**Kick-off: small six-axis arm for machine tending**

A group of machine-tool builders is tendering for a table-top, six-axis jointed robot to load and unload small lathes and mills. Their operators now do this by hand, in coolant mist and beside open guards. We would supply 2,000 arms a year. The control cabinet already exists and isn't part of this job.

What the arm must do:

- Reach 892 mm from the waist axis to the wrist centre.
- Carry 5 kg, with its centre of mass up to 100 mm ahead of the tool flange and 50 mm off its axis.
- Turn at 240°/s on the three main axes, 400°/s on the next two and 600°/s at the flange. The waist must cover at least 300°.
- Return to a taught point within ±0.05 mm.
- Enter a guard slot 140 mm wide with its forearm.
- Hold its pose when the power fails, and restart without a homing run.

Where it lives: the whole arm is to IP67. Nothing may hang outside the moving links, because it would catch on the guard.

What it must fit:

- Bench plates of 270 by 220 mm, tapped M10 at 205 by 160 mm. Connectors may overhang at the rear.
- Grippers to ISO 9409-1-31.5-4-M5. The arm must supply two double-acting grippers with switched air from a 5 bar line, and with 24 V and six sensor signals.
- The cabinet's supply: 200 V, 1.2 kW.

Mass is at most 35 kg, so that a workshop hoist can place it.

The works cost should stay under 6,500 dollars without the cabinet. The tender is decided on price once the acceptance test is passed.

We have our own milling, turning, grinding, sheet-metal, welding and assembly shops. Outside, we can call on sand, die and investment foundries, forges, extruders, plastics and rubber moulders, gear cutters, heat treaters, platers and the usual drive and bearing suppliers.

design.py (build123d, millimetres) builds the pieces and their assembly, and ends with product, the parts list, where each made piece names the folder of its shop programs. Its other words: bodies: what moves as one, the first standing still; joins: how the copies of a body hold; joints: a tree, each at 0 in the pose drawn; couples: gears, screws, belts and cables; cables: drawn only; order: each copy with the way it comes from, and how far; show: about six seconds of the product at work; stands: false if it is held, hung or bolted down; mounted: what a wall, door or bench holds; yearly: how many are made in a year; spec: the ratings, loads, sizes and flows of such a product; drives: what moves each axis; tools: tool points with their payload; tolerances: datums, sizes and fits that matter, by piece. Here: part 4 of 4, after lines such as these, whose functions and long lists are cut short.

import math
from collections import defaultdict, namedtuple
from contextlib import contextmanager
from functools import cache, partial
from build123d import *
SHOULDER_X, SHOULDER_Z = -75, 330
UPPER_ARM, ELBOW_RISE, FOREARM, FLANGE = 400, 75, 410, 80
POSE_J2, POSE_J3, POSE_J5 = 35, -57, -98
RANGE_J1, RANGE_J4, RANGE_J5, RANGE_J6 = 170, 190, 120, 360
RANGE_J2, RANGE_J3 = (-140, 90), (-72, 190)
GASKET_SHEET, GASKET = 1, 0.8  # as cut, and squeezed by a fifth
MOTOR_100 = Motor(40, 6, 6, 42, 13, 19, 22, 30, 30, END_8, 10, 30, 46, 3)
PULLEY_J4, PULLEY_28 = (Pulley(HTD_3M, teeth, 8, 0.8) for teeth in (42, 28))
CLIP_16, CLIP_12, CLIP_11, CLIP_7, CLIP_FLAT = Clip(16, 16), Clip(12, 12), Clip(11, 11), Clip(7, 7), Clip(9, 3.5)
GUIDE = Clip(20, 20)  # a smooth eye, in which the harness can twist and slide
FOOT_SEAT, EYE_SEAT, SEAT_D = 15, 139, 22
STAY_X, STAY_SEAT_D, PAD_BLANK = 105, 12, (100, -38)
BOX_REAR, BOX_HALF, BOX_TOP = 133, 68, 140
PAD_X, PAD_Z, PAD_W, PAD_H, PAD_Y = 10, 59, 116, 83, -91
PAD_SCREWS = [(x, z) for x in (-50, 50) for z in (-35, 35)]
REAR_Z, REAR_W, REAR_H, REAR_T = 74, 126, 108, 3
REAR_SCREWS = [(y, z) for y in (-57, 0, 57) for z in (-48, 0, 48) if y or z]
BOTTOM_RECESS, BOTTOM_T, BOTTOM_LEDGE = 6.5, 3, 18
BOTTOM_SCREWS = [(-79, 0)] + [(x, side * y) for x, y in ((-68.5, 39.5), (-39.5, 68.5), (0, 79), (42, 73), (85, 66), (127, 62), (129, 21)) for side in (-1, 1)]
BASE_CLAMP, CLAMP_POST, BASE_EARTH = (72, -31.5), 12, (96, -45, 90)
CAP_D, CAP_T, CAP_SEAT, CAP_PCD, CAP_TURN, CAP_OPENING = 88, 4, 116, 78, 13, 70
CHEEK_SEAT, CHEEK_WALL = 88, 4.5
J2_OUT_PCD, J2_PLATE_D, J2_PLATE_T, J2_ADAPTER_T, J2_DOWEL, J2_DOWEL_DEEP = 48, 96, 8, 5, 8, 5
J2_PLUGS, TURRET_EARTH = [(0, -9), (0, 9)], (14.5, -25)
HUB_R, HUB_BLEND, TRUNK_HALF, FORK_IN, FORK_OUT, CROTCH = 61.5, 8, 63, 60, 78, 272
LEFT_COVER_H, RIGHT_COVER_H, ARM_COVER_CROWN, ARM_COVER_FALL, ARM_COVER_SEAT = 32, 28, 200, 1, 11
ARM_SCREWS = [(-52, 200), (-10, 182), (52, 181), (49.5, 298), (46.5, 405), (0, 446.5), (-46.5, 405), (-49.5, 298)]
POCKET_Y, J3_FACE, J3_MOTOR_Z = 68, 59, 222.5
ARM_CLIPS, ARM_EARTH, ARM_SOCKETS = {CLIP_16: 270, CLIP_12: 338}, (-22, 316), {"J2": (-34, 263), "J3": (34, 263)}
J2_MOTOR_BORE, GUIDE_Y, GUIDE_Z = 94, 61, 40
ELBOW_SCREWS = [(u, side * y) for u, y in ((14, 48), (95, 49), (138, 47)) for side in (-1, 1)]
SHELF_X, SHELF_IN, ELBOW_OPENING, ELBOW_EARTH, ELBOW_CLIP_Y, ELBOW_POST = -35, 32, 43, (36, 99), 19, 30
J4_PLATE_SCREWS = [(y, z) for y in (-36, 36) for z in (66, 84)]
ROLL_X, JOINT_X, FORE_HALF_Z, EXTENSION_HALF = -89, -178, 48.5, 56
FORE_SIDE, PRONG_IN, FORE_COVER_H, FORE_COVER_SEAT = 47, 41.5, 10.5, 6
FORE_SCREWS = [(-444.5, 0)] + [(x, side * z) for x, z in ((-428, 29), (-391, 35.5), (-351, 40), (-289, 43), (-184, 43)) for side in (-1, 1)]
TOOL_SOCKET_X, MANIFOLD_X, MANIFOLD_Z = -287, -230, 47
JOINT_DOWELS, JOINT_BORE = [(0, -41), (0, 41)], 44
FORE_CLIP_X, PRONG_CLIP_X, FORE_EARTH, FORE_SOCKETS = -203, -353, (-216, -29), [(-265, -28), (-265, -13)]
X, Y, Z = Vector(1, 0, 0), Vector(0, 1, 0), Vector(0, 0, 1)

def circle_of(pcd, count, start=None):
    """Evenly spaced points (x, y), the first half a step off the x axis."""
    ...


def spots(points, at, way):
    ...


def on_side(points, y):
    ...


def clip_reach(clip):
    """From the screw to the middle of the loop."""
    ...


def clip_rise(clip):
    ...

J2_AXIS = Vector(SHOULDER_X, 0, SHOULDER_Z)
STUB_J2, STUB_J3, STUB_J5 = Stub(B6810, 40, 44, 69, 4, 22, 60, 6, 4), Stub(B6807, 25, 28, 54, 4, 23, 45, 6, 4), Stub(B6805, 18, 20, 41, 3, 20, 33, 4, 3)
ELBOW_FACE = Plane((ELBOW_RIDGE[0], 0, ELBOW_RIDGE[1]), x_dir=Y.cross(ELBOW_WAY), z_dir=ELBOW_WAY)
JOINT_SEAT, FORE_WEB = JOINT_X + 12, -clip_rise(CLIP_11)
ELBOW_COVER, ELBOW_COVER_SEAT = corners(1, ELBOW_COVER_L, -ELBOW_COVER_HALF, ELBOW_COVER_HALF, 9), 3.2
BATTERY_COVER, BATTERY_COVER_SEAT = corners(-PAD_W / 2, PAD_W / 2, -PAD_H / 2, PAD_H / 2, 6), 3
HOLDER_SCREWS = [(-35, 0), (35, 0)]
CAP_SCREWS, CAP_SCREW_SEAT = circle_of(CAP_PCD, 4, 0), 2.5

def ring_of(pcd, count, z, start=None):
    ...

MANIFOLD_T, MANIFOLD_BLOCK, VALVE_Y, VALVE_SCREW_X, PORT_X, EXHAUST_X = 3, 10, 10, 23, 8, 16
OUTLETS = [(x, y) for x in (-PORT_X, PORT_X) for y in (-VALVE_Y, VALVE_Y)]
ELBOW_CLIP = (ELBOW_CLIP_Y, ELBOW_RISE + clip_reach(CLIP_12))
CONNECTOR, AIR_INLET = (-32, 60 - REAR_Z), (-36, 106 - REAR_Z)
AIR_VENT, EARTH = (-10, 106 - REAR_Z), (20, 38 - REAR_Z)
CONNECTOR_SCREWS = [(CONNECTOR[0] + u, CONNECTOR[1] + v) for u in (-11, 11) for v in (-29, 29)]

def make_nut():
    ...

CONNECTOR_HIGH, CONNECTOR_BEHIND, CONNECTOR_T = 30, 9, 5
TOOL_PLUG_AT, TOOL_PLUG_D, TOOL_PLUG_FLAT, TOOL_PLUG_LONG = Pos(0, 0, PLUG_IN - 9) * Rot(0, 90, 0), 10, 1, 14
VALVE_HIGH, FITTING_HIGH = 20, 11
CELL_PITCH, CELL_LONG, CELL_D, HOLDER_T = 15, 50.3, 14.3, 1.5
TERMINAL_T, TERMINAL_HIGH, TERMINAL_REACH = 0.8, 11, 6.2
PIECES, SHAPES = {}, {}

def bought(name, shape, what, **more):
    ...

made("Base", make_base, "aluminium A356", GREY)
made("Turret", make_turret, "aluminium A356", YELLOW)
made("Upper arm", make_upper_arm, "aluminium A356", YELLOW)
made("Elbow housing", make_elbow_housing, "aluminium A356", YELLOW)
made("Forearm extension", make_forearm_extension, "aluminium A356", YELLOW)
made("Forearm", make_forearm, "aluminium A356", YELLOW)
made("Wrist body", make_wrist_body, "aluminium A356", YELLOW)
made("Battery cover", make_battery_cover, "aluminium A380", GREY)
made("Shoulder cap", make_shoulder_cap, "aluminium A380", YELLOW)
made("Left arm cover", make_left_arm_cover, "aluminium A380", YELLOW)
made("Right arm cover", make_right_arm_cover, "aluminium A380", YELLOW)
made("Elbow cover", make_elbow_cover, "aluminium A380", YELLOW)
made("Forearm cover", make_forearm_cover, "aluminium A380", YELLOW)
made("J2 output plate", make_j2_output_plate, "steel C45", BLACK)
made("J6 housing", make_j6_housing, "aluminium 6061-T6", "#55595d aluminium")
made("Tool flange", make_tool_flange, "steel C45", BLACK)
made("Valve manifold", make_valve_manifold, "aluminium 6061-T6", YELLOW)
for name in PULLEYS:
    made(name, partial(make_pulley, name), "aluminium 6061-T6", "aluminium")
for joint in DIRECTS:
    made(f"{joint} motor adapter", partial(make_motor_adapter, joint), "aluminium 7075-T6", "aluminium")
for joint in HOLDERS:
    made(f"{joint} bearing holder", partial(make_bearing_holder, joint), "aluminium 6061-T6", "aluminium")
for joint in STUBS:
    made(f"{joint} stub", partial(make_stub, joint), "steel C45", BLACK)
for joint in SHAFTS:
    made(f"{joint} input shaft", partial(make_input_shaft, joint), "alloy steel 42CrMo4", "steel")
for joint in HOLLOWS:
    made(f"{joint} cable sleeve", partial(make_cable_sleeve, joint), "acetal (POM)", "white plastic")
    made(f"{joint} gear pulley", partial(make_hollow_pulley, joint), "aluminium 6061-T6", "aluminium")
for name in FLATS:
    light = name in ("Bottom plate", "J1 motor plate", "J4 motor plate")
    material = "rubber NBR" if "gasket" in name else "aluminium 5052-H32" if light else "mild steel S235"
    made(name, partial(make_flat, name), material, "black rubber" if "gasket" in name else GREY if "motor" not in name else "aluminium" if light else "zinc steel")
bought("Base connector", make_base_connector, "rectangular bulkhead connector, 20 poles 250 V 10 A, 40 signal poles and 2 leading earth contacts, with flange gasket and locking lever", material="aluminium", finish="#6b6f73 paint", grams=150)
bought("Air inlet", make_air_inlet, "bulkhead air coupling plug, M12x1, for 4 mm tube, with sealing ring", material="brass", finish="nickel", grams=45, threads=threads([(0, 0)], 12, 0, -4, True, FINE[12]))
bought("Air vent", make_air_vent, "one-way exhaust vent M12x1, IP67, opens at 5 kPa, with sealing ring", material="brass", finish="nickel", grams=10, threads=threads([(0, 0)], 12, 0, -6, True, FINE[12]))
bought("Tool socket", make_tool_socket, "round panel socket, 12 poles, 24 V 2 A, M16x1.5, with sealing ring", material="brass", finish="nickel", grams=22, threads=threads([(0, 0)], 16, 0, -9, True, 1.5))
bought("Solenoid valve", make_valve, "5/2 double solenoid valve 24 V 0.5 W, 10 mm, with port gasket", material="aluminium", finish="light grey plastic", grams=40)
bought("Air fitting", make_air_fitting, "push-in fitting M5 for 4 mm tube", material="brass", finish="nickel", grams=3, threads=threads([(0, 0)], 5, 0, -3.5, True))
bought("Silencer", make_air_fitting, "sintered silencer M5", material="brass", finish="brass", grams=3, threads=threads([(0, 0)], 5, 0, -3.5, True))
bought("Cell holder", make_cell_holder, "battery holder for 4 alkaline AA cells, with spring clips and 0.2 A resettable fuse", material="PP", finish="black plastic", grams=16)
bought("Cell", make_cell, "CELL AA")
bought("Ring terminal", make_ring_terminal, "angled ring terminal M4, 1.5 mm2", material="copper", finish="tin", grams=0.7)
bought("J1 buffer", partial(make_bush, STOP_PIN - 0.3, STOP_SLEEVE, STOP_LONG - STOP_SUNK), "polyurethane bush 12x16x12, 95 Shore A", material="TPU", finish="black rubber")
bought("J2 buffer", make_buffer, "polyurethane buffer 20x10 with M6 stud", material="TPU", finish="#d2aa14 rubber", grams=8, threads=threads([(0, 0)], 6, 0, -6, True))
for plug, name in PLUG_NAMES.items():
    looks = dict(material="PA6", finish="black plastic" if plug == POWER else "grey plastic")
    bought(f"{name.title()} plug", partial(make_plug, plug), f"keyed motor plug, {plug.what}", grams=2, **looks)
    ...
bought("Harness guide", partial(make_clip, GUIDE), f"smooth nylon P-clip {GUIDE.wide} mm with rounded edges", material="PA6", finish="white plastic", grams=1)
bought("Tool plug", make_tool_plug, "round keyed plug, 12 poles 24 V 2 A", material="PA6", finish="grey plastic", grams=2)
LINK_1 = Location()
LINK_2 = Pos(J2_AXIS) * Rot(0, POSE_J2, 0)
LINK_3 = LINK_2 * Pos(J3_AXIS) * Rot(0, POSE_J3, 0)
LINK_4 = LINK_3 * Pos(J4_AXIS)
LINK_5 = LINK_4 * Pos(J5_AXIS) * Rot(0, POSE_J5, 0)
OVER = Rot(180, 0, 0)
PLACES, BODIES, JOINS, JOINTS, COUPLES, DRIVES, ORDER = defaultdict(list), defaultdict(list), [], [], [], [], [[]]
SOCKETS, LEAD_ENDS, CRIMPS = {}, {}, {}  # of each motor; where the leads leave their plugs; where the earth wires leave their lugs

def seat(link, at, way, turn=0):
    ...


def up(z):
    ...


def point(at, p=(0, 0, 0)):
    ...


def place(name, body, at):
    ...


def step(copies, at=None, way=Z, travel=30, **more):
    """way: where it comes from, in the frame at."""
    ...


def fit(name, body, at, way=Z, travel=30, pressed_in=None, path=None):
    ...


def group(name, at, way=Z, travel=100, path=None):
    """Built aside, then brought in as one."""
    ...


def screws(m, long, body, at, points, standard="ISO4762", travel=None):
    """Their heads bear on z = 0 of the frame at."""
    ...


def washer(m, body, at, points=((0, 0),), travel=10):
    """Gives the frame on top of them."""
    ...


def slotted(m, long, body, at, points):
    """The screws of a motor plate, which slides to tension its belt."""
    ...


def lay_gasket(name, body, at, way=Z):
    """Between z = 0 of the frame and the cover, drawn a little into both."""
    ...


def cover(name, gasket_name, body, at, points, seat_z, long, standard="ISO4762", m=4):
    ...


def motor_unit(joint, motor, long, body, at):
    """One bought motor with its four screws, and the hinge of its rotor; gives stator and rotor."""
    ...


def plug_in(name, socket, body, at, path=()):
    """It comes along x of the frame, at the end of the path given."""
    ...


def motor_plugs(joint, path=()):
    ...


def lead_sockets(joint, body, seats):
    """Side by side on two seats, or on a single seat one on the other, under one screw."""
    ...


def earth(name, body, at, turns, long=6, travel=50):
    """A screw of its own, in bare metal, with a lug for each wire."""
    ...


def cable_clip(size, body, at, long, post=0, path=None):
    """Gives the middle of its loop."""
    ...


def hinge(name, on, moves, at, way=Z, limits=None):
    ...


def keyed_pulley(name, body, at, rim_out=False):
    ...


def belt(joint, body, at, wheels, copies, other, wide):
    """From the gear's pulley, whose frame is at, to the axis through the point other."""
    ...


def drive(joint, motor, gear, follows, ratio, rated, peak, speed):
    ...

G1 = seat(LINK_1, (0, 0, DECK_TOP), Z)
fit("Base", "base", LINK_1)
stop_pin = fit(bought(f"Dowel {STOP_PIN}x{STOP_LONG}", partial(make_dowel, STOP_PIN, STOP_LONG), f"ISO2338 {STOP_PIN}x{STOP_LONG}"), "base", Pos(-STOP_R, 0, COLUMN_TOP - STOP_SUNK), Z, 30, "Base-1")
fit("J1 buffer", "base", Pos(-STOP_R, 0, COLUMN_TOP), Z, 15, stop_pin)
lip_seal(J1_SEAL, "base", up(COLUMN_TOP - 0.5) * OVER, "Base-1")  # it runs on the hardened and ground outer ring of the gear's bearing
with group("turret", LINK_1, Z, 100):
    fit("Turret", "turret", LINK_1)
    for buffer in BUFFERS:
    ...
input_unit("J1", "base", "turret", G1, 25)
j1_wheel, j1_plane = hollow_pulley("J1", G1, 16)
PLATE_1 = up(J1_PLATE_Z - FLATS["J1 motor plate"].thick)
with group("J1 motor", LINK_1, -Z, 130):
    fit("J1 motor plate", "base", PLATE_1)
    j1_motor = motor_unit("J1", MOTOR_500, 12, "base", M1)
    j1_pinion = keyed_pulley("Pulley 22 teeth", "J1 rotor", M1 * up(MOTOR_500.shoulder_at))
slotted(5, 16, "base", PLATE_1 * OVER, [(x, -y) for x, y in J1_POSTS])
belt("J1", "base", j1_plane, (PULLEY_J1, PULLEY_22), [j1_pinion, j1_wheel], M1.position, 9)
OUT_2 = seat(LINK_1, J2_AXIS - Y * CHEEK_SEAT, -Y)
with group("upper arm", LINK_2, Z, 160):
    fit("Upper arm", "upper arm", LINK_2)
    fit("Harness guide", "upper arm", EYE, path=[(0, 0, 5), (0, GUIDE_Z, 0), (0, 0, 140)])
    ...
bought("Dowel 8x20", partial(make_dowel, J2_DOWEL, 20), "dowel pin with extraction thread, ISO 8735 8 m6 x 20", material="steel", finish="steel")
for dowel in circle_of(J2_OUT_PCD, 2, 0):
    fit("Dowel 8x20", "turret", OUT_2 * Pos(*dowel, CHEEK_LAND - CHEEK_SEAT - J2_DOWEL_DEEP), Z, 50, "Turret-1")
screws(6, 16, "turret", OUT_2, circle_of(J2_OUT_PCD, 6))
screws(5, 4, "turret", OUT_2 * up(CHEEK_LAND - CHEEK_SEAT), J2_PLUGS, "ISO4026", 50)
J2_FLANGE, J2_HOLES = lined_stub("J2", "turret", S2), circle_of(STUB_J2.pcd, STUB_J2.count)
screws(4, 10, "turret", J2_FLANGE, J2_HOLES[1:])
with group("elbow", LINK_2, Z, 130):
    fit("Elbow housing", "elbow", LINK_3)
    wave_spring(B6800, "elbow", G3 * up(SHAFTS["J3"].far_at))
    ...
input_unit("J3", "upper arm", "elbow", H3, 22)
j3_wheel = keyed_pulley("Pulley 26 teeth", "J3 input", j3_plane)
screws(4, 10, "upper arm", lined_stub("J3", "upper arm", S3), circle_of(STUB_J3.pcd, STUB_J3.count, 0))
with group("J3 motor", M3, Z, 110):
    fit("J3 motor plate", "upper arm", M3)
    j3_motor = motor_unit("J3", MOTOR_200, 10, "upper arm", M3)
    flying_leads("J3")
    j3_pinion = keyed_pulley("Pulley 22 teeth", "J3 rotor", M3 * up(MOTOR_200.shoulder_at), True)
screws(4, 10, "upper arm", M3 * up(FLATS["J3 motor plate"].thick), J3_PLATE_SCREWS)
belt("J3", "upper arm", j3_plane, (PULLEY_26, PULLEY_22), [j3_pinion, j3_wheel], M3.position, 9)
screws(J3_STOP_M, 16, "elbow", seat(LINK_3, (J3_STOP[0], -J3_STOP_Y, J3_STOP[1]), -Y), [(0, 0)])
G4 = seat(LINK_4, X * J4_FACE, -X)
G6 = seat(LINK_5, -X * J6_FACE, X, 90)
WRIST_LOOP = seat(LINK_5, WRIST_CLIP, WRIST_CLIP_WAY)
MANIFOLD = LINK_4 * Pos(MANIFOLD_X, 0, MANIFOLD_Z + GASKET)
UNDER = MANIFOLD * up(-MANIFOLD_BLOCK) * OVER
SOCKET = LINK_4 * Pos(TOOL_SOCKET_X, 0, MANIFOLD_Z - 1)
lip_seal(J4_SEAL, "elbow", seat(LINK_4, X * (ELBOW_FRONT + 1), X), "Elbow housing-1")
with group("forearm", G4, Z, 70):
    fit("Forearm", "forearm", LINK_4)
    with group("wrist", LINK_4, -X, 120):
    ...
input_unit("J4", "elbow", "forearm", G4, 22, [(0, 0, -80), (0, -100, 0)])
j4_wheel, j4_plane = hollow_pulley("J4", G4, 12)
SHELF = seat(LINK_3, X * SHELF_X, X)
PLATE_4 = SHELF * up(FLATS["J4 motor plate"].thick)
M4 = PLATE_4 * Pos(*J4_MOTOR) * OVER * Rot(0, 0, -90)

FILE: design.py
with group("J4 motor", LINK_3, path=[(12, 0, 0), (36, 0, 115)]):
    fit("J4 motor plate", "elbow", SHELF)
    j4_motor = motor_unit("J4", MOTOR_100, 10, "elbow", M4)
    j4_pinion = keyed_pulley("Pulley 28 teeth", "J4 rotor", M4 * up(MOTOR_100.shoulder_at))
slotted(4, 14, "elbow", PLATE_4, J4_PLATE_SCREWS)
belt("J4", "elbow", j4_plane, (PULLEY_J4, PULLEY_28), [j4_pinion, j4_wheel], M4.position, 6)

# ---- The harness is threaded, clipped on both sides of every axis that it crosses, plugged in and earthed
CLIP_TURN = 180 / STUB_J2.count + math.degrees(math.asin(2 * clip_reach(CLIP_16) / STUB_J2.pcd)) + 90  # the harness runs through it straight at the axis
BASE_LOOP = cable_clip(CLIP_16, "base", PLATE_1 * Pos(*BASE_CLAMP) * OVER * Rot(0, 0, 90), 8, CLAMP_POST)
TURRET_LOOP = cable_clip(CLIP_16, "turret", J2_FLANGE * Pos(J2_HOLES[0]) * Rot(0, 0, CLIP_TURN), 12)
for size, z in ARM_CLIPS.items():
    cable_clip(size, "upper arm", seat(LINK_2, (clip_reach(size), POCKET_Y, z), Y, 180), 6)
ELBOW_LOOP = cable_clip(CLIP_12, "elbow", PLATE_4 * Pos(*ELBOW_CLIP) * Rot(0, 0, -90), 8, ELBOW_POST)
cable_clip(CLIP_11, "forearm", seat(LINK_4, (FORE_CLIP_X, FORE_WEB, -clip_reach(CLIP_11)), Y, -90), 8)
cable_clip(CLIP_FLAT, "forearm", seat(LINK_4, (PRONG_CLIP_X, FORE_SIDE, -clip_reach(CLIP_FLAT)), Y, -90), 6)
motor_plugs("J1", [(0, 0, -60)])
for joint, (x, z) in ARM_SOCKETS.items():
    lead_sockets(joint, "upper arm", [seat(LINK_2, (x, POCKET_Y, z), Y, -90)])
motor_plugs("J4", [(60, 0, 0)])
plug_in("Tool plug", "Tool socket-1", "forearm", SOCKET * TOOL_PLUG_AT, [(0, 60, 0)])
motor_plugs("J5", [(0, 0, -60)])
lead_sockets("J6", "forearm", [seat(LINK_4, at, Y) for at in on_side(FORE_SOCKETS, FORE_WEB)])
earth("base", "base", seat(LINK_1, BASE_EARTH, X), [-90])
earth("turret", "turret", OUT_2 * Pos(TURRET_EARTH), [120, 190])
earth("upper arm", "upper arm", seat(LINK_2, (ARM_EARTH[0], POCKET_Y, ARM_EARTH[1]), Y), [90, -90])
earth("elbow", "elbow", SHELF * Pos(ELBOW_EARTH), [135, 195], 10, 10)
earth("forearm", "forearm", seat(LINK_4, (FORE_EARTH[0], FORE_WEB, FORE_EARTH[1]), Y), [0, 180], 8, 60)

# ---- The covers close
for side in (-1, 1):
    cover("Forearm cover", "Forearm gasket", "forearm", seat(LINK_4, Y * side * FORE_SIDE, Y * side), FORE_SCREWS, FORE_COVER_SEAT, 12)
    cover("Shoulder cap", "Cap gasket", "turret", seat(LINK_1, J2_AXIS + Y * side * CAP_SEAT, Y * side, -side * CAP_TURN), CAP_SCREWS, CAP_SCREW_SEAT, 8, "ISO7380")
cover("Elbow cover", "Elbow gasket", "elbow", LINK_3 * ELBOW_FACE.location, ELBOW_SCREWS, ELBOW_COVER_SEAT, 10)
cover("Left arm cover", "Arm gasket", "upper arm", seat(LINK_2, -Y * FORK_OUT, -Y), ARM_SCREWS, ARM_COVER_SEAT, 20)
RIGHT = seat(LINK_2, Y * (FORK_OUT + GASKET), Y, 180)
lay_gasket("Arm gasket", "upper arm", RIGHT * Rot(0, 180, 0), -Z)
fit("Right arm cover", "upper arm", RIGHT)
screws(4, 20, "upper arm", RIGHT * up(ARM_COVER_SEAT), [(-x, z) for x, z in ARM_SCREWS])

REAR = seat(LINK_1, (BOX_REAR + GASKET, 0, REAR_Z), X)
lay_gasket("Connector gasket", "base", REAR * up(-GASKET))
with group("connectors", REAR, Z, 30):
    fit("Connector plate", "base", REAR)
    fit("Base connector", "base", REAR * Pos(*CONNECTOR, REAR_T))
    screws(3, 8, "base", REAR * up(REAR_T + CONNECTOR_T), CONNECTOR_SCREWS)
    fit("Air inlet", "base", REAR * Pos(*AIR_INLET, REAR_T))
    fit("Air vent", "base", REAR * Pos(*AIR_VENT, REAR_T))
    screws(4, 10, "base", washer(4, "base", REAR * Pos(*EARTH, REAR_T)), [(0, 0)])
    PLATE_LUG = REAR * Pos(EARTH) * OVER * Rot(0, 0, 180)
    fit("Ring terminal", "base", PLATE_LUG)
    fit(bought("Nut M4", make_nut, "ISO4032 M4", finish="zinc steel"), "base", washer(4, "base", PLATE_LUG * up(TERMINAL_T)))
screws(4, 10, "base", REAR * up(REAR_T), REAR_SCREWS)
SIDE = seat(LINK_1, (PAD_X, PAD_Y - GASKET, PAD_Z), -Y)
CELLS = SIDE * up(2) * OVER
lay_gasket("Battery gasket", "base", SIDE * up(-GASKET))
with group("battery", SIDE, Z, 30):
    fit("Battery cover", "base", SIDE)
    fit("Cell holder", "base", CELLS)
    screws(3, 6, "base", CELLS * up(HOLDER_T), HOLDER_SCREWS)
    for k, way in zip((-1.5, -0.5, 0.5, 1.5), (1, -1, 1, -1)):
        step([cell := place("Cell", "base", CELLS * Pos(CELL_PITCH * k, -way * CELL_LONG / 2, HOLDER_T + CELL_D / 2) * Rot(-90 * way, 0, 0))], CELLS)
        JOINS.append([cell, "Cell holder-1", "snap"])
screws(4, 10, "base", SIDE * up(BATTERY_COVER_SEAT), PAD_SCREWS, "ISO7380")
screws(6, 8, "base", up(EYE_SEAT), [PAD_BLANK], "ISO7380")
lay_gasket("Bottom gasket", "base", up(BOTTOM_RECESS - GASKET), -Z)
fit("Bottom plate", "base", up(BOTTOM_RECESS - GASKET - BOTTOM_T), -Z)
screws(4, 10, "base", up(BOTTOM_RECESS - GASKET - BOTTOM_T) * OVER, [(x, -y) for x, y in BOTTOM_SCREWS], "ISO7380")

# Hard stops: J1 at 170.9 each way, where the lug in the turret's groove meets the buffer on its pin; J2 at -140.5 and 95, on the buffers of the saddle;
# J3 at -73.3 and 191.3, where the screw on the elbow meets the ends of its notch; J5 at 122.5 each way, in the crotch. J4 and J6 have none.
ROTORS, JOINTS = JOINTS, []
hinge("J1", "base", "turret", G1 * up(24), Z, (-RANGE_J1, RANGE_J1))
hinge("J2", "turret", "upper arm", LINK_2, Y, [a - POSE_J2 for a in RANGE_J2])
JOINTS[-1]["after"] = {"J3": 90 - POSE_J3}  # the controller opens the elbow first: folded, the wrist would meet the base
hinge("J3", "upper arm", "elbow", LINK_3, Y, [a - POSE_J3 for a in RANGE_J3])
hinge("J4", "elbow", "forearm", G4 * up(21), Z, (-RANGE_J4, RANGE_J4))
hinge("J5", "forearm", "wrist", LINK_5, Y, (-RANGE_J5 - POSE_J5, RANGE_J5 - POSE_J5))
hinge("J6", "wrist", "flange", G6 * up(10), Z, (-RANGE_J6, RANGE_J6))
JOINTS += ROTORS
# Rated: motor torque x belt x gear x efficiency (0.55 hollow, about 0.43 J6, 0.6 to 0.7 the others). Peak: what the gear bears, or three times rated.
# At the axes' full speeds the motors run at 5200 to 6400 of the 6500 rpm that they may.
drive("J1", j1_motor, j1_gear, "input", -80, 102, 178, 270)
drive("J2", j2_motor, j2_gear, "rotor", 121, 135, 217, 270)
drive("J3", j3_motor, j3_gear, "input", -120, 61, 113, 270)
drive("J4", j4_motor, j4_gear, "input", -50, 13, 39, 450)
drive("J5", j5_motor, j5_gear, "input", -80, 15, 29, 450)
drive("J6", j6_motor, j6_gear, "rotor", -51, 7, 18, 720)


# ======================================================================== The harness

LEAD_D = {"air": 4, "tool": 3.5, "earth": 2, "wire": 2, **{f"J{n} power": 4.5 if n < 4 else 3.5 for n in range(1, 7)}, **{f"J{n} encoder": 3.5 for n in range(1, 7)}}
FINISHES = {"air": "blue plastic", "tool": "grey rubber", "earth": "#9bb820 rubber", "power": "black rubber", "encoder": "green rubber"}
RING = ["tool", "J4 power", "J4 encoder", "J3 encoder", "J3 power", "J6 encoder", "J6 power", "J5 power", "J5 encoder", "J2 power", "J2 encoder", "earth"]
RING_START = -15  # so that each lead lies on the side where it leaves


def lay(clip, gone=(), heart=None):
    """Where each lead lies across the bundle: side by side against the cushion of the clip, round those in its heart."""
    heart = heart or {"air": (0, 0)}
    ring = [lead for lead in RING if lead not in heart and lead[:2] not in gone]
    girth, run, places = sum(LEAD_D[lead] for lead in ring), 0, dict(heart)
    for lead in ring:
        places[lead] = circle_of(clip.wide - LEAD_D[lead], 1, RING_START + 360 * (run + LEAD_D[lead] / 2) / girth)[0]
        run += LEAD_D[lead]
    return places


FULL = lay(CLIP_16, heart={"air": (-1.6, 1), "tool": (2.3, 0.2), "earth": (-0.8, -2.9)})
TO_ELBOW, TO_FOREARM = lay(CLIP_12, ["J2", "J3"]), lay(CLIP_11, ["J2", "J3", "J4"])
INSIDE, ON_J2 = BOX_REAR + GASKET + REAR_T - CONNECTOR_BEHIND, Vector(SHOULDER_X, TURRET_LOOP.Y, SHOULDER_Z)
HUB_RUN = 58  # where the bundle leaves the J2 axis, to pass midway between the encoder's edge and the liner's
IN_GUIDE = Vector(0, GUIDE_Y - clip_rise(GUIDE), GUIDE_Z)
ARM_RUN = [POCKET_Y + clip_rise(clip) for clip in ARM_CLIPS]
ELBOW_RUN = point(LINK_3.inverse(), ELBOW_LOOP).X
# The corners of the bundle's middle line: body, place, bend radius, lay
TRUNK = {"connector": ("base", Vector(INSIDE, CONNECTOR[0], BASE_LOOP.Z), 0, FULL),
         "behind connector": ("base", Vector(116, CONNECTOR[0], BASE_LOOP.Z), 20, FULL),
         "before base clip": ("base", Vector(92, BASE_LOOP.Y, BASE_LOOP.Z), 20, FULL),
         "after base clip": ("base", Vector(36, BASE_LOOP.Y, BASE_LOOP.Z), 30, FULL),
         "under J1": ("base", Vector(0, 0, 58), 24, FULL),
         "over J1": ("turret", Vector(0, 0, 208), 22, FULL),
         "foot of cheek": ("turret", Vector(-8, 97, 210), 22, FULL),
         "before turret clip": ("turret", ON_J2 + (TURRET_LOOP - ON_J2).normalized() * 60, 40, FULL),
         "outside J2": ("turret", ON_J2, 20, FULL),
         "inside J2": ("upper arm", point(LINK_2, (0, HUB_RUN, 0)), 20, FULL),
         "after guide": ("upper arm", point(LINK_2, IN_GUIDE + (IN_GUIDE - Y * HUB_RUN) / 4), 30, FULL),
         "slack bow": ("upper arm", point(LINK_2, (0, 2, 125)), 50, FULL),
         "under window": ("upper arm", point(LINK_2, (0, 44, 198)), 30, FULL),
         "over window": ("upper arm", point(LINK_2, (0, ARM_RUN[0], 240)), 30, FULL),
         "after lower clip": ("upper arm", point(LINK_2, (0, ARM_RUN[0], 278)), 30, FULL),
         "before upper clip": ("upper arm", point(LINK_2, (0, ARM_RUN[1], 328)), 30, TO_ELBOW),
         "after upper clip": ("upper arm", point(LINK_2, (0, ARM_RUN[1], 350)), 40, TO_ELBOW),
         "outside J3": ("upper arm", point(LINK_2, (0, 87, UPPER_ARM)), 20, TO_ELBOW),
         "inside J3": ("elbow", point(LINK_3, (0, 34, 0)), 19, TO_ELBOW),
         "before elbow clip": ("elbow", point(LINK_3, (ELBOW_RUN, 38, ELBOW_RISE)), 15, TO_ELBOW),
         "behind J4": ("elbow", point(LINK_3, (ELBOW_RUN, 0, ELBOW_RISE)), 15, TO_ELBOW),
         "in J4": ("elbow", point(LINK_4, (-30, 0, 0)), 15, TO_FOREARM),
         "forearm clip": ("forearm", point(LINK_4, (FORE_CLIP_X - 5, 0, 0)), 15, TO_FOREARM)}


def in_trunk(lead, last, first="connector"):
    """The corners of one lead of the bundle."""
    stations, names = list(TRUNK.values()), list(TRUNK)
    ways = [(q[1] - p[1]).normalized() for p, q in zip(stations, stations[1:])]
    across, path = (Y, Z), []
    for (body, at, bend, places), before, after in zip(stations[:names.index(last) + 1], ways[:1] + ways, ways + ways[-1:]):
        off, mitre, inward = across[0] * places[lead][0] + across[1] * places[lead][1], (before + after).normalized(), after - before * after.dot(before)
        path.append((body, at + off - before * (off.dot(mitre) / before.dot(mitre)), bend - (off.dot(inward.normalized()) if inward.length > 1e-6 else 0)))
        across = [way - mitre * (2 * way.dot(mitre)) for way in across]
    start = names.index(first)
    return [(*path[start][:2], 0), *path[start + 1:]]


def via(body, link, *points):
    return [(body, point(link, p), 0) for p in points]


def into(body, end, reach=14):
    return via(body, LEAD_ENDS[end], (reach, 0, 0), (0, 0, 0))


def to_lug(body, name, k, reach=8):
    return via(body, CRIMPS[name, k], (0, 0, reach), (0, 0, 0))


def cable(lead, path, finish=None):
    """Straights between the corners, and at each an arc of three diameters' radius or more."""
    def entry(body, at, way):
        return [body, [round(v, 2) for v in at], [round(v, 4) for v in way.normalized()]]
    through = [entry(path[0][0], path[0][1], path[1][1] - path[0][1])]
    for (_, p, _), (body, at, bend), (_, q, _) in zip(path, path[1:], path[2:]):
        before, after = (at - p).normalized(), (q - at).normalized()
        reach = max(bend, 3.1 * LEAD_D[lead]) * math.tan(math.radians(before.get_angle(after)) / 2)
        through += [entry(body, at - before * reach, before), entry(body, at + after * reach, after)] if reach > 1.5 else [entry(body, at, before + after)]
    through.append(entry(path[-1][0], path[-1][1], path[-1][1] - path[-2][1]))
    return {"d": LEAD_D[lead], "finish": finish or FINISHES[lead.split()[-1]], "through": [p for k, p in enumerate(through) if k in (0, len(through) - 1) or math.dist(p[1], through[k + 1][1]) > 2.5]}


ON_BASE, ON_TURRET, ON_ARM = partial(via, "base", LINK_1), partial(via, "turret", LINK_1), partial(via, "upper arm", LINK_2)
ON_ELBOW, ON_FOREARM, ON_WRIST = partial(via, "elbow", LINK_3), partial(via, "forearm", LINK_4), partial(via, "wrist", LINK_5)
PRONG_RUN, WRIST_RUN = FORE_SIDE + clip_rise(CLIP_FLAT), 21
CRIMPS["plate", 0] = PLATE_LUG * Pos(TERMINAL_REACH, 0, TERMINAL_HIGH)


def over_prong(z):
    """Through the flat clip and over the flange of the J5 stub."""
    return ON_FOREARM((PRONG_CLIP_X + 9, PRONG_RUN, z), (PRONG_CLIP_X - 8, PRONG_RUN, z), (-FOREARM, PRONG_RUN + 4, z))


def through_wrist_clip(across, over, before, after):
    """The corners on both sides of the clip, for a lead that lies so far off the middle of its loop."""
    return via("wrist", WRIST_LOOP * Pos(clip_reach(CLIP_7) + across, 0, clip_rise(CLIP_7) + over), (0, before, 0), (0, -after, 0))


def out_of(body, end, reach=14):
    return into(body, end, reach)[::-1]


def from_lug(body, name, reach=8):
    return to_lug(body, name, 1, reach)[::-1]


ROUTES = [
    ("air", via("base", REAR * Pos(*AIR_INLET, REAR_T), (0, 0, -12), (0, 0, -25)) + ON_BASE((111, -40, 70)) + in_trunk("air", "forearm clip", "before base clip") + via("forearm", UNDER, (0, 0, 37), (0, 0, FITTING_HIGH))),
    ("tool", in_trunk("tool", "forearm clip") + ON_FOREARM((MANIFOLD_X, -5, 3)) + via("forearm", SOCKET * TOOL_PLUG_AT, (38, 0, 0), (TOOL_PLUG_LONG, 0, 0))),
    ("J1 power", ON_BASE((INSIDE, -36, 44), (116, -36, 44)) + into("base", "J1 power", 18)),
    ("J1 encoder", ON_BASE((INSIDE, -27, 42), (116, -27, 42), (96, -24, 22)) + into("base", "J1 encoder")),
    ("J2 power", in_trunk("J2 power", "after lower clip") + ON_ARM((-6.2, 75, 298)) + into("upper arm", "J2 power", 15)),
    ("J2 encoder", in_trunk("J2 encoder", "after lower clip") + ON_ARM((-6.5, 82, 294)) + into("upper arm", "J2 encoder", 15)),
    ("J2 power", out_of("upper arm", "J2 power socket", 8) + ON_ARM((-24, 74, 224), (-24, 38, 202)) + into("upper arm", "J2 power motor", 50)),
    ("J2 encoder", out_of("upper arm", "J2 encoder socket", 8) + ON_ARM((-18, 85, 220), (-18, 44, 196)) + into("upper arm", "J2 encoder motor", 50)),
    ("J3 power", in_trunk("J3 power", "after lower clip") + ON_ARM((6.4, 78.5, 298)) + into("upper arm", "J3 power", 15)),
    ("J3 encoder", in_trunk("J3 encoder", "after lower clip") + ON_ARM((5, 84, 294)) + into("upper arm", "J3 encoder", 15)),
    ("J3 power", out_of("upper arm", "J3 power socket", 8) + ON_ARM((24, 74, 224), (25, 44, 204), (30, 30, 165)) + into("upper arm", "J3 power motor", 52)),
    ("J3 encoder", out_of("upper arm", "J3 encoder socket", 8) + ON_ARM((18, 85, 220), (18, 44, 196), (21, 30, 175)) + into("upper arm", "J3 encoder motor", 42)),
    ("J4 power", in_trunk("J4 power", "before elbow clip") + ON_ELBOW((10, -30, 76), (41, -30, 80)) + into("elbow", "J4 power", 16)),
    ("J4 encoder", in_trunk("J4 encoder", "before elbow clip") + ON_ELBOW((9.5, -23, 72.5), (36, -23, 73)) + into("elbow", "J4 encoder", 12)),
    ("J5 power", in_trunk("J5 power", "forearm clip") + into("forearm", "J5 power", 25)),
    ("J5 encoder", in_trunk("J5 encoder", "forearm clip") + into("forearm", "J5 encoder", 30)),
    ("J6 power", in_trunk("J6 power", "forearm clip") + ON_FOREARM((-214, -1, -5)) + into("forearm", "J6 power", 8)),
    ("J6 encoder", in_trunk("J6 encoder", "forearm clip") + ON_FOREARM((-222, -3, -1)) + into("forearm", "J6 encoder", 8)),
    # The wrist's leads twist on the J5 axis between two clips. Beyond the second they lie still, in a loop over the motor.
    ("J6 power", out_of("forearm", "J6 power socket", 12) + ON_FOREARM((-290, PRONG_RUN, -24)) + over_prong(-0.75)
     + ON_WRIST((-2, WRIST_RUN, -1)) + through_wrist_clip(0, 1.75, 19.5, 11.5) + ON_WRIST((-14, 19, 24.5), (-14, -16, 24)) + into("wrist", "J6 power motor", 11)),
    ("J6 encoder", out_of("forearm", "J6 encoder socket", 11.5) + ON_FOREARM((-288, PRONG_RUN, -10)) + over_prong(2.75)
     + ON_WRIST((1, WRIST_RUN, -4.3)) + through_wrist_clip(0, -1.75, 24.5, 14) + ON_WRIST((-18, 22, 26.5), (-18, -14, 26), (0, -15, 28.5)) + into("wrist", "J6 encoder motor", 11.3)),
    ("earth", ON_BASE((INSIDE, -23, 48), (119, -23, 48)) + to_lug("base", "plate", 0, 11)),
    ("earth", ON_BASE((INSIDE, -41, 80), (120, -42, 80)) + to_lug("base", "base", 0, 6)),
    ("earth", in_trunk("earth", "over J1") + ON_TURRET((-8, -96, 208)) + via("turret", CRIMPS["turret", 0], (-44, 0, 4)) + to_lug("turret", "turret", 0)),
    ("earth", from_lug("turret", "turret") + ON_TURRET((-40, -103, 260), (-16, -96, 208), (-16, 40, 208)) + in_trunk("earth", "after lower clip", "foot of cheek") + ON_ARM((-2.5, 75, 290), (-7.5, 77, 303), (-8.5, 92, 304)) + to_lug("upper arm", "upper arm", 0, 13)),
    ("earth", from_lug("upper arm", "upper arm", 13) + ON_ARM((-6, 93, 314), (-4, 77, 316)) + in_trunk("earth", "inside J3", "before upper clip") + ON_ELBOW((-6, 35, 75)) + to_lug("elbow", "elbow", 0, 16)),
    ("earth", from_lug("elbow", "elbow") + ON_ELBOW((-13, 39, 86)) + in_trunk("earth", "forearm clip", "before elbow clip") + ON_FOREARM((-216, 2, 5), (-216, 16, 2)) + to_lug("forearm", "forearm", 0, 12)),
    ("earth", from_lug("forearm", "forearm", 25) + ON_FOREARM((-270, PRONG_RUN, -30), (-295, PRONG_RUN, -28)) + over_prong(-3.5)
     + ON_WRIST((-3, 22.5, 2.5), (15, 22.5, 2.5)) + through_wrist_clip(2.4, 0, 7, 12) + ON_WRIST((-12, 27, 28), (-30, 27, 10), (-28, 27, -14), (-8, 25, -30)) + to_lug("wrist", "wrist", 0, 10))]
LEADS = [cable(lead, path) for lead, path in ROUTES]
# The cells' leads lie in a loop behind the holder, so that the cover comes off and turns over with the power on.
LEADS += [cable("wire", via("base", CELLS, (31, y, 8), (39, y, 8), (39, y, 30), (-40, y, 30), (-40, y, 46)) + ON_BASE((100, -48, 54 - y), (INSIDE, -40, 54 - y)), finish)
          for y, finish in ((-1.5, "red rubber"), (1.5, "black rubber"))]
LEADS += [cable("wire", via("forearm", SOCKET * TOOL_PLUG_AT, (TOOL_PLUG_LONG, y / 4, 2.6), (TOOL_PLUG_LONG + 7, y / 4, 2.6)) + via("forearm", UNDER, (-19, -y, 16)), "red rubber") for y in (-VALVE_Y, VALVE_Y)]

# The dowel holes of the two pinned joints, each a little inside its mouth. Both pins of a pair must enter at once.
DOWEL_HOLES = {"Turret": spots(circle_of(J2_OUT_PCD, 2, 0), J2_AXIS - Y * (CHEEK_SEAT - 3), -Y), "J2 output plate": ring_of(J2_OUT_PCD, 2, 3 - J2_PLATE_T, 0),
               "Forearm": spots(JOINT_DOWELS, X * (JOINT_X - 3), X), "Forearm extension": spots(JOINT_DOWELS, X * (JOINT_X + 3), -X)}
DOWEL_POSITION = 0.016

product = {
    "name": "Six-axis table-top robot, long arm",
    "yearly": 2000,
    "pieces": {name: PIECES[name] for name in PLACES},
    "bodies": dict(BODIES),
    "joins": JOINS,
    "joints": JOINTS,
    "couples": COUPLES,
    "drives": DRIVES,
    "tools": [{"on": "Tool flange-1", "at": [round(v, 3) for v in point(LINK_5, -X * FLANGE)], "payload_kg": 5}],
    # Rails, all from the cabinet through the base connector:
    #   motor power, 200 V three-phase from the six-axis amplifier, behind the cabinet's breaker: J1, J2 2.9 A (8.7 peak) and J3 1.6 A (4.8) in cores of 0.5 mm2, J4 to J6 0.9 A (2.7) in 0.2 mm2; each lead has its earth core
    #   earth: from the connector's two leading contacts by a chain of green-yellow wires to a screw of its own on the connector plate and on each link, so that no gear or bearing is in its path
    #   brakes, 24 V 0.4 A each from the amplifier's fused brake output, on two poles, then two more cores of each black motor lead
    #   encoders, 5 V 0.1 A each and a serial pair, in the shielded green leads; 6 V from the four cells, spliced in behind the connector, keeps their counts
    #   tool, 24 V 2 A fused, six inputs and four valve outputs in the grey lead, which ends in the plug behind the tool socket; each valve has three cores from there
    #   air, 0.5 MPa, in the blue tube from the inlet to the manifold; the exhaust leaves the two silencers, follows the harness and goes out by the vent in the base
    # The stop buttons on cabinet and pendant open the amplifier's two contactors and the brake output, so that all six brakes close.
    # The motors of J2, J3 and J6 are plugged before they are shut into their links; their flying leads end in sockets under the right covers, where the harness plugs in.
    # No two plugs under one cover mate with each other's socket: those of J3 and J6 have coding B, and the tool's is round.
    # The leads are loose lays of fine ETFE wires that twist on each axis, between clips on both sides of it; behind J2 they run through a guide into a slack bow. Each is drawn as one round cable
    "cables": LEADS,
    "tolerances": {name: {"features": [{"at": [round(v, 2) for v in at], "position": DOWEL_POSITION} for at in holes]} for name, holes in DOWEL_HOLES.items()},
    "order": ORDER[0],
    "show": [{"move": {"J2": -45, "J3": 45, "J5": 20}, "seconds": 1.2},
             {"move": {"J1": 70, "J2": -85, "J3": 50, "J5": 55}, "seconds": 1.2},
             {"move": {"J2": -40, "J3": 75, "J4": 90, "J5": 150, "J6": 180}, "seconds": 1.2},
             {"move": {"J1": -110, "J2": -80, "J3": 55, "J4": 0, "J5": 45, "J6": -200}, "seconds": 1.6},
             {"move": {"J1": 0, "J2": 0, "J3": 0, "J5": 0, "J6": 0}, "seconds": 1.4}],
    "stands": False,
    "mounted": ["Base-1"],
    "spec": {"grams": 29000, "volts": 200, "watts": 1200, "ip": 67, "mates": [["Tool flange-1", "PCD 31.5"]],
             "loads": [{"on": "Tool flange-1", "newtons": 50, "way": [0, 0, -1]}],
             "flows": [{"of": "air", "bar": 5, "bore": 2, "in": [round(v, 2) for v in point(REAR * Pos(*AIR_INLET, REAR_T), Z * 48)],
                        "out": [round(v, 2) for v in point(MANIFOLD, (*OUTLETS[0], MANIFOLD_T - 4.5))]}]},
}


def copies(name):
    return [at * SHAPES[name]() for at in PLACES[name]]


if __name__ == "__main__":
    assembly = Compound(children=[
        *copies("Base"),  # Base
        *copies("Dowel 12x40"),  # Dowel 12x40
        *copies("J1 buffer"),  # J1 buffer
        *copies("Lip seal 110x125x7"),  # Lip seal 110x125x7
        *copies("Turret"),  # Turret
        *copies("J2 buffer"),  # J2 buffer
        *copies("J1 cable sleeve"),  # J1 cable sleeve
        *copies("Lip seal 40x47x4"),  # Lip seal 40x47x4
        *copies("Wave spring 52"),  # Wave spring 52
        *copies("J1 flexspline"),  # J1 flexspline
        *copies("J1 output bearing outer ring"),  # J1 output bearing outer ring
        *copies("J1 output bearing inner ring"),  # J1 output bearing inner ring
        *copies("J1 circular spline"),  # J1 circular spline
        *copies("O-ring 65x1"),  # O-ring 65x1
        *copies("O-ring 94x1"),  # O-ring 94x1
        *copies("Cap screw M4x30"),  # Cap screw M4x30
        *copies("J1 bearing holder"),  # J1 bearing holder
        *copies("Bearing 6808 outer ring"),  # Bearing 6808 outer ring
        *copies("Bearing 6808 inner ring"),  # Bearing 6808 inner ring
        *copies("Snap ring 52 for bore"),  # Snap ring 52 for bore
        *copies("J1 wave generator"),  # J1 wave generator
        *copies("Snap ring 40 for shaft"),  # Snap ring 40 for shaft
        *copies("Cap screw M4x25"),  # Cap screw M4x25
        *copies("Set screw M3x3"),  # Set screw M3x3
        *copies("J1 gear pulley"),  # J1 gear pulley

        *copies("Cap screw M3x16"),  # Cap screw M3x16
        *copies("J1 motor plate"),  # J1 motor plate
        *copies("Motor 500 W stator"),  # Motor 500 W stator
        *copies("Motor 500 W rotor"),  # Motor 500 W rotor
        *copies("Motor 500 W housing"),  # Motor 500 W housing
        *copies("Motor 500 W brake"),  # Motor 500 W brake
        *copies("Motor 500 W encoder"),  # Motor 500 W encoder
        *copies("Cap screw M4x12"),  # Cap screw M4x12
        *copies("Key 5x5x10"),  # Key 5x5x10
        *copies("Pulley 22 teeth"),  # Pulley 22 teeth
        *copies("End washer M5"),  # End washer M5
        *copies("Countersunk screw M5x12"),  # Countersunk screw M5x12
        *copies("Washer M5"),  # Washer M5
        *copies("Cap screw M5x16"),  # Cap screw M5x16
        *copies("J1 belt"),  # J1 belt
        *copies("Upper arm"),  # Upper arm
        *copies("Harness guide"),  # Harness guide
        *copies("Cap screw M4x8"),  # Cap screw M4x8
        *copies("J2 wave generator"),  # J2 wave generator
        *copies("J2 flexspline"),  # J2 flexspline
        *copies("J2 output bearing outer ring"),  # J2 output bearing outer ring
        *copies("J2 output bearing inner ring"),  # J2 output bearing inner ring
        *copies("J2 circular spline"),  # J2 circular spline
        *copies("J2 motor adapter"),  # J2 motor adapter
        *copies("Cap screw M4x10"),  # Cap screw M4x10
        *copies("Angled power plug"),  # Angled power plug
        *copies("Angled encoder plug"),  # Angled encoder plug
        *copies("Cap screw M4x35"),  # Cap screw M4x35
        *copies("J2 output plate"),  # J2 output plate
        *copies("Lip seal 96x110x6"),  # Lip seal 96x110x6
        *copies("Bearing 6810 outer ring"),  # Bearing 6810 outer ring
        *copies("Bearing 6810 inner ring"),  # Bearing 6810 inner ring
        *copies("Snap ring 65 for bore"),  # Snap ring 65 for bore
        *copies("Lip seal 50x65x4"),  # Lip seal 50x65x4
        *copies("Dowel 8x20"),  # Dowel 8x20
        *copies("Cap screw M6x16"),  # Cap screw M6x16
        *copies("Set screw M5x4"),  # Set screw M5x4
        *copies("J2 stub"),  # J2 stub
        *copies("J2 liner"),  # J2 liner
        *copies("Elbow housing"),  # Elbow housing
        *copies("Wave spring 19"),  # Wave spring 19
        *copies("J3 flexspline"),  # J3 flexspline
        *copies("J3 output bearing outer ring"),  # J3 output bearing outer ring
        *copies("J3 output bearing inner ring"),  # J3 output bearing inner ring
        *copies("J3 circular spline"),  # J3 circular spline
        *copies("O-ring 53x1"),  # O-ring 53x1
        *copies("O-ring 77x1"),  # O-ring 77x1
        *copies("Cap screw M3x25"),  # Cap screw M3x25
        *copies("Lip seal 70x90x6"),  # Lip seal 70x90x6
        *copies("Bearing 6807 outer ring"),  # Bearing 6807 outer ring
        *copies("Bearing 6807 inner ring"),  # Bearing 6807 inner ring
        *copies("Snap ring 47 for bore"),  # Snap ring 47 for bore
        *copies("Lip seal 35x47x4"),  # Lip seal 35x47x4
        *copies("J3 bearing holder"),  # J3 bearing holder
        *copies("Bearing 6903 outer ring"),  # Bearing 6903 outer ring
        *copies("Bearing 6903 inner ring"),  # Bearing 6903 inner ring
        *copies("Snap ring 30 for bore"),  # Snap ring 30 for bore
        *copies("J3 input shaft"),  # J3 input shaft
        *copies("J3 wave generator"),  # J3 wave generator
        *copies("Bearing 6800 outer ring"),  # Bearing 6800 outer ring
        *copies("Bearing 6800 inner ring"),  # Bearing 6800 inner ring
        *copies("Snap ring 17 for shaft"),  # Snap ring 17 for shaft
        *copies("Lip seal 17x25x4"),  # Lip seal 17x25x4
        *copies("Cap screw M4x22"),  # Cap screw M4x22
        *copies("Pulley 26 teeth"),  # Pulley 26 teeth
        *copies("J3 stub"),  # J3 stub
        *copies("J3 liner"),  # J3 liner
        *copies("J3 motor plate"),  # J3 motor plate
        *copies("Motor 200 W stator"),  # Motor 200 W stator
        *copies("Motor 200 W rotor"),  # Motor 200 W rotor
        *copies("Motor 200 W housing"),  # Motor 200 W housing
        *copies("Motor 200 W brake"),  # Motor 200 W brake
        *copies("Motor 200 W encoder"),  # Motor 200 W encoder
        *copies("J3 belt"),  # J3 belt
        *copies("Cap screw M8x16"),  # Cap screw M8x16
        *copies("Lip seal 80x90x5"),  # Lip seal 80x90x5
        *copies("Forearm"),  # Forearm
        *copies("Wrist body"),  # Wrist body
        *copies("Wave spring 9"),  # Wave spring 9
        *copies("J5 flexspline"),  # J5 flexspline
        *copies("J5 output bearing outer ring"),  # J5 output bearing outer ring
        *copies("J5 output bearing inner ring"),  # J5 output bearing inner ring
        *copies("J5 circular spline"),  # J5 circular spline
        *copies("J5 double lip seal 58x64x4"),  # J5 double lip seal 58x64x4
        *copies("O-ring 44x1"),  # O-ring 44x1
        *copies("Bearing 6805 outer ring"),  # Bearing 6805 outer ring
        *copies("Bearing 6805 inner ring"),  # Bearing 6805 inner ring
        *copies("Snap ring 37 for bore"),  # Snap ring 37 for bore
        *copies("Lip seal 25x37x4"),  # Lip seal 25x37x4
        *copies("J5 bearing holder"),  # J5 bearing holder
        *copies("Snap ring 19 for bore"),  # Snap ring 19 for bore
        *copies("J5 input shaft"),  # J5 input shaft
        *copies("J5 wave generator"),  # J5 wave generator
        *copies("Bearing 684 outer ring"),  # Bearing 684 outer ring
        *copies("Bearing 684 inner ring"),  # Bearing 684 inner ring
        *copies("Snap ring 10 for shaft"),  # Snap ring 10 for shaft
        *copies("Lip seal 10x15x3"),  # Lip seal 10x15x3
        *copies("Countersunk screw M3x12"),  # Countersunk screw M3x12
        *copies("Key 2x2x6"),  # Key 2x2x6
        *copies("Pulley 28 teeth"),  # Pulley 28 teeth
        *copies("End washer M3"),  # End washer M3
        *copies("Countersunk screw M3x8"),  # Countersunk screw M3x8
        *copies("J5 stub"),  # J5 stub
        *copies("J5 liner"),  # J5 liner
        *copies("Cap screw M3x8"),  # Cap screw M3x8
        *copies("Ring terminal"),  # Ring terminal
        *copies("Washer M4"),  # Washer M4
        *copies("Cap screw M4x6"),  # Cap screw M4x6
        *copies("Cable clip 7"),  # Cable clip 7
        *copies("J6 wave generator"),  # J6 wave generator
        *copies("J6 flexspline"),  # J6 flexspline
        *copies("J6 output bearing outer ring"),  # J6 output bearing outer ring
        *copies("J6 output bearing inner ring"),  # J6 output bearing inner ring
        *copies("J6 circular spline"),  # J6 circular spline
        *copies("O-ring 40x1"),  # O-ring 40x1
        *copies("O-ring 57x1"),  # O-ring 57x1
        *copies("J6 motor adapter"),  # J6 motor adapter
        *copies("Motor 100 W stator"),  # Motor 100 W stator
        *copies("Motor 100 W rotor"),  # Motor 100 W rotor
        *copies("Motor 100 W housing"),  # Motor 100 W housing
        *copies("Motor 100 W brake"),  # Motor 100 W brake
        *copies("Motor 100 W encoder"),  # Motor 100 W encoder
        *copies("Cap screw M3x10"),  # Cap screw M3x10
        *copies("J6 housing"),  # J6 housing
        *copies("Lip seal 52x58x4"),  # Lip seal 52x58x4
        *copies("Cap screw M3x28"),  # Cap screw M3x28
        *copies("Cap screw M3x35"),  # Cap screw M3x35
        *copies("Tool flange"),  # Tool flange
        *copies("J5 motor plate"),  # J5 motor plate
        *copies("J5 motor pulley"),  # J5 motor pulley
        *copies("J5 belt"),  # J5 belt
        *copies("Manifold gasket"),  # Manifold gasket
        *copies("Valve manifold"),  # Valve manifold
        *copies("Air fitting"),  # Air fitting
        *copies("Silencer"),  # Silencer
        *copies("Solenoid valve"),  # Solenoid valve
        *copies("Cap screw M2x16"),  # Cap screw M2x16
        *copies("Button screw M3x8"),  # Button screw M3x8
        *copies("Tool socket"),  # Tool socket
        *copies("Dowel 5x12"),  # Dowel 5x12
        *copies("Forearm extension"),  # Forearm extension
        *copies("Cap screw M5x20"),  # Cap screw M5x20
        *copies("Set screw M4x4"),  # Set screw M4x4
        *copies("J4 cable sleeve"),  # J4 cable sleeve
        *copies("Lip seal 25x32x4"),  # Lip seal 25x32x4
        *copies("Wave spring 37"),  # Wave spring 37
        *copies("J4 flexspline"),  # J4 flexspline
        *copies("J4 output bearing outer ring"),  # J4 output bearing outer ring
        *copies("J4 output bearing inner ring"),  # J4 output bearing inner ring
        *copies("J4 circular spline"),  # J4 circular spline
        *copies("O-ring 47x1"),  # O-ring 47x1
        *copies("O-ring 67x1"),  # O-ring 67x1
        *copies("J4 bearing holder"),  # J4 bearing holder
        *copies("Bearing 6806 outer ring"),  # Bearing 6806 outer ring
        *copies("Bearing 6806 inner ring"),  # Bearing 6806 inner ring
        *copies("Snap ring 42 for bore"),  # Snap ring 42 for bore
        *copies("J4 wave generator"),  # J4 wave generator
        *copies("Snap ring 30 for shaft"),  # Snap ring 30 for shaft
        *copies("Lip seal 30x37x4"),  # Lip seal 30x37x4
        *copies("Cap screw M3x22"),  # Cap screw M3x22
        *copies("J4 gear pulley"),  # J4 gear pulley
        *copies("Cap screw M3x12"),  # Cap screw M3x12
        *copies("J4 motor plate"),  # J4 motor plate
        *copies("Cap screw M4x14"),  # Cap screw M4x14
        *copies("J4 belt"),  # J4 belt
        *copies("Clip pillar 12"),  # Clip pillar 12
        *copies("Cable clip 16"),  # Cable clip 16
        *copies("Cable clip 12"),  # Cable clip 12
        *copies("Clip pillar 30"),  # Clip pillar 30
        *copies("Cable clip 11"),  # Cable clip 11
        *copies("Cable clip 9"),  # Cable clip 9
        *copies("Power plug"),  # Power plug
        *copies("Encoder plug"),  # Encoder plug
        *copies("Power lead socket"),  # Power lead socket
        *copies("Encoder lead socket"),  # Encoder lead socket
        *copies("Power lead socket B"),  # Power lead socket B
        *copies("Encoder lead socket B"),  # Encoder lead socket B
        *copies("Power plug B"),  # Power plug B
        *copies("Encoder plug B"),  # Encoder plug B
        *copies("Tool plug"),  # Tool plug
        *copies("Forearm gasket"),  # Forearm gasket
        *copies("Forearm cover"),  # Forearm cover
        *copies("Cap gasket"),  # Cap gasket
        *copies("Shoulder cap"),  # Shoulder cap
        *copies("Button screw M4x8"),  # Button screw M4x8
        *copies("Elbow gasket"),  # Elbow gasket
        *copies("Elbow cover"),  # Elbow cover
        *copies("Arm gasket"),  # Arm gasket
        *copies("Left arm cover"),  # Left arm cover
        *copies("Cap screw M4x20"),  # Cap screw M4x20
        *copies("Right arm cover"),  # Right arm cover
        *copies("Connector gasket"),  # Connector gasket
        *copies("Connector plate"),  # Connector plate
        *copies("Base connector"),  # Base connector
        *copies("Air inlet"),  # Air inlet
        *copies("Air vent"),  # Air vent
        *copies("Nut M4"),  # Nut M4
        *copies("Battery gasket"),  # Battery gasket
        *copies("Battery cover"),  # Battery cover
        *copies("Cell holder"),  # Cell holder
        *copies("Cap screw M3x6"),  # Cap screw M3x6
        *copies("Cell"),  # Cell
        *copies("Button screw M4x10"),  # Button screw M4x10
        *copies("Button screw M6x8"),  # Button screw M6x8
        *copies("Bottom gasket"),  # Bottom gasket
        *copies("Bottom plate"),  # Bottom plate
    ])
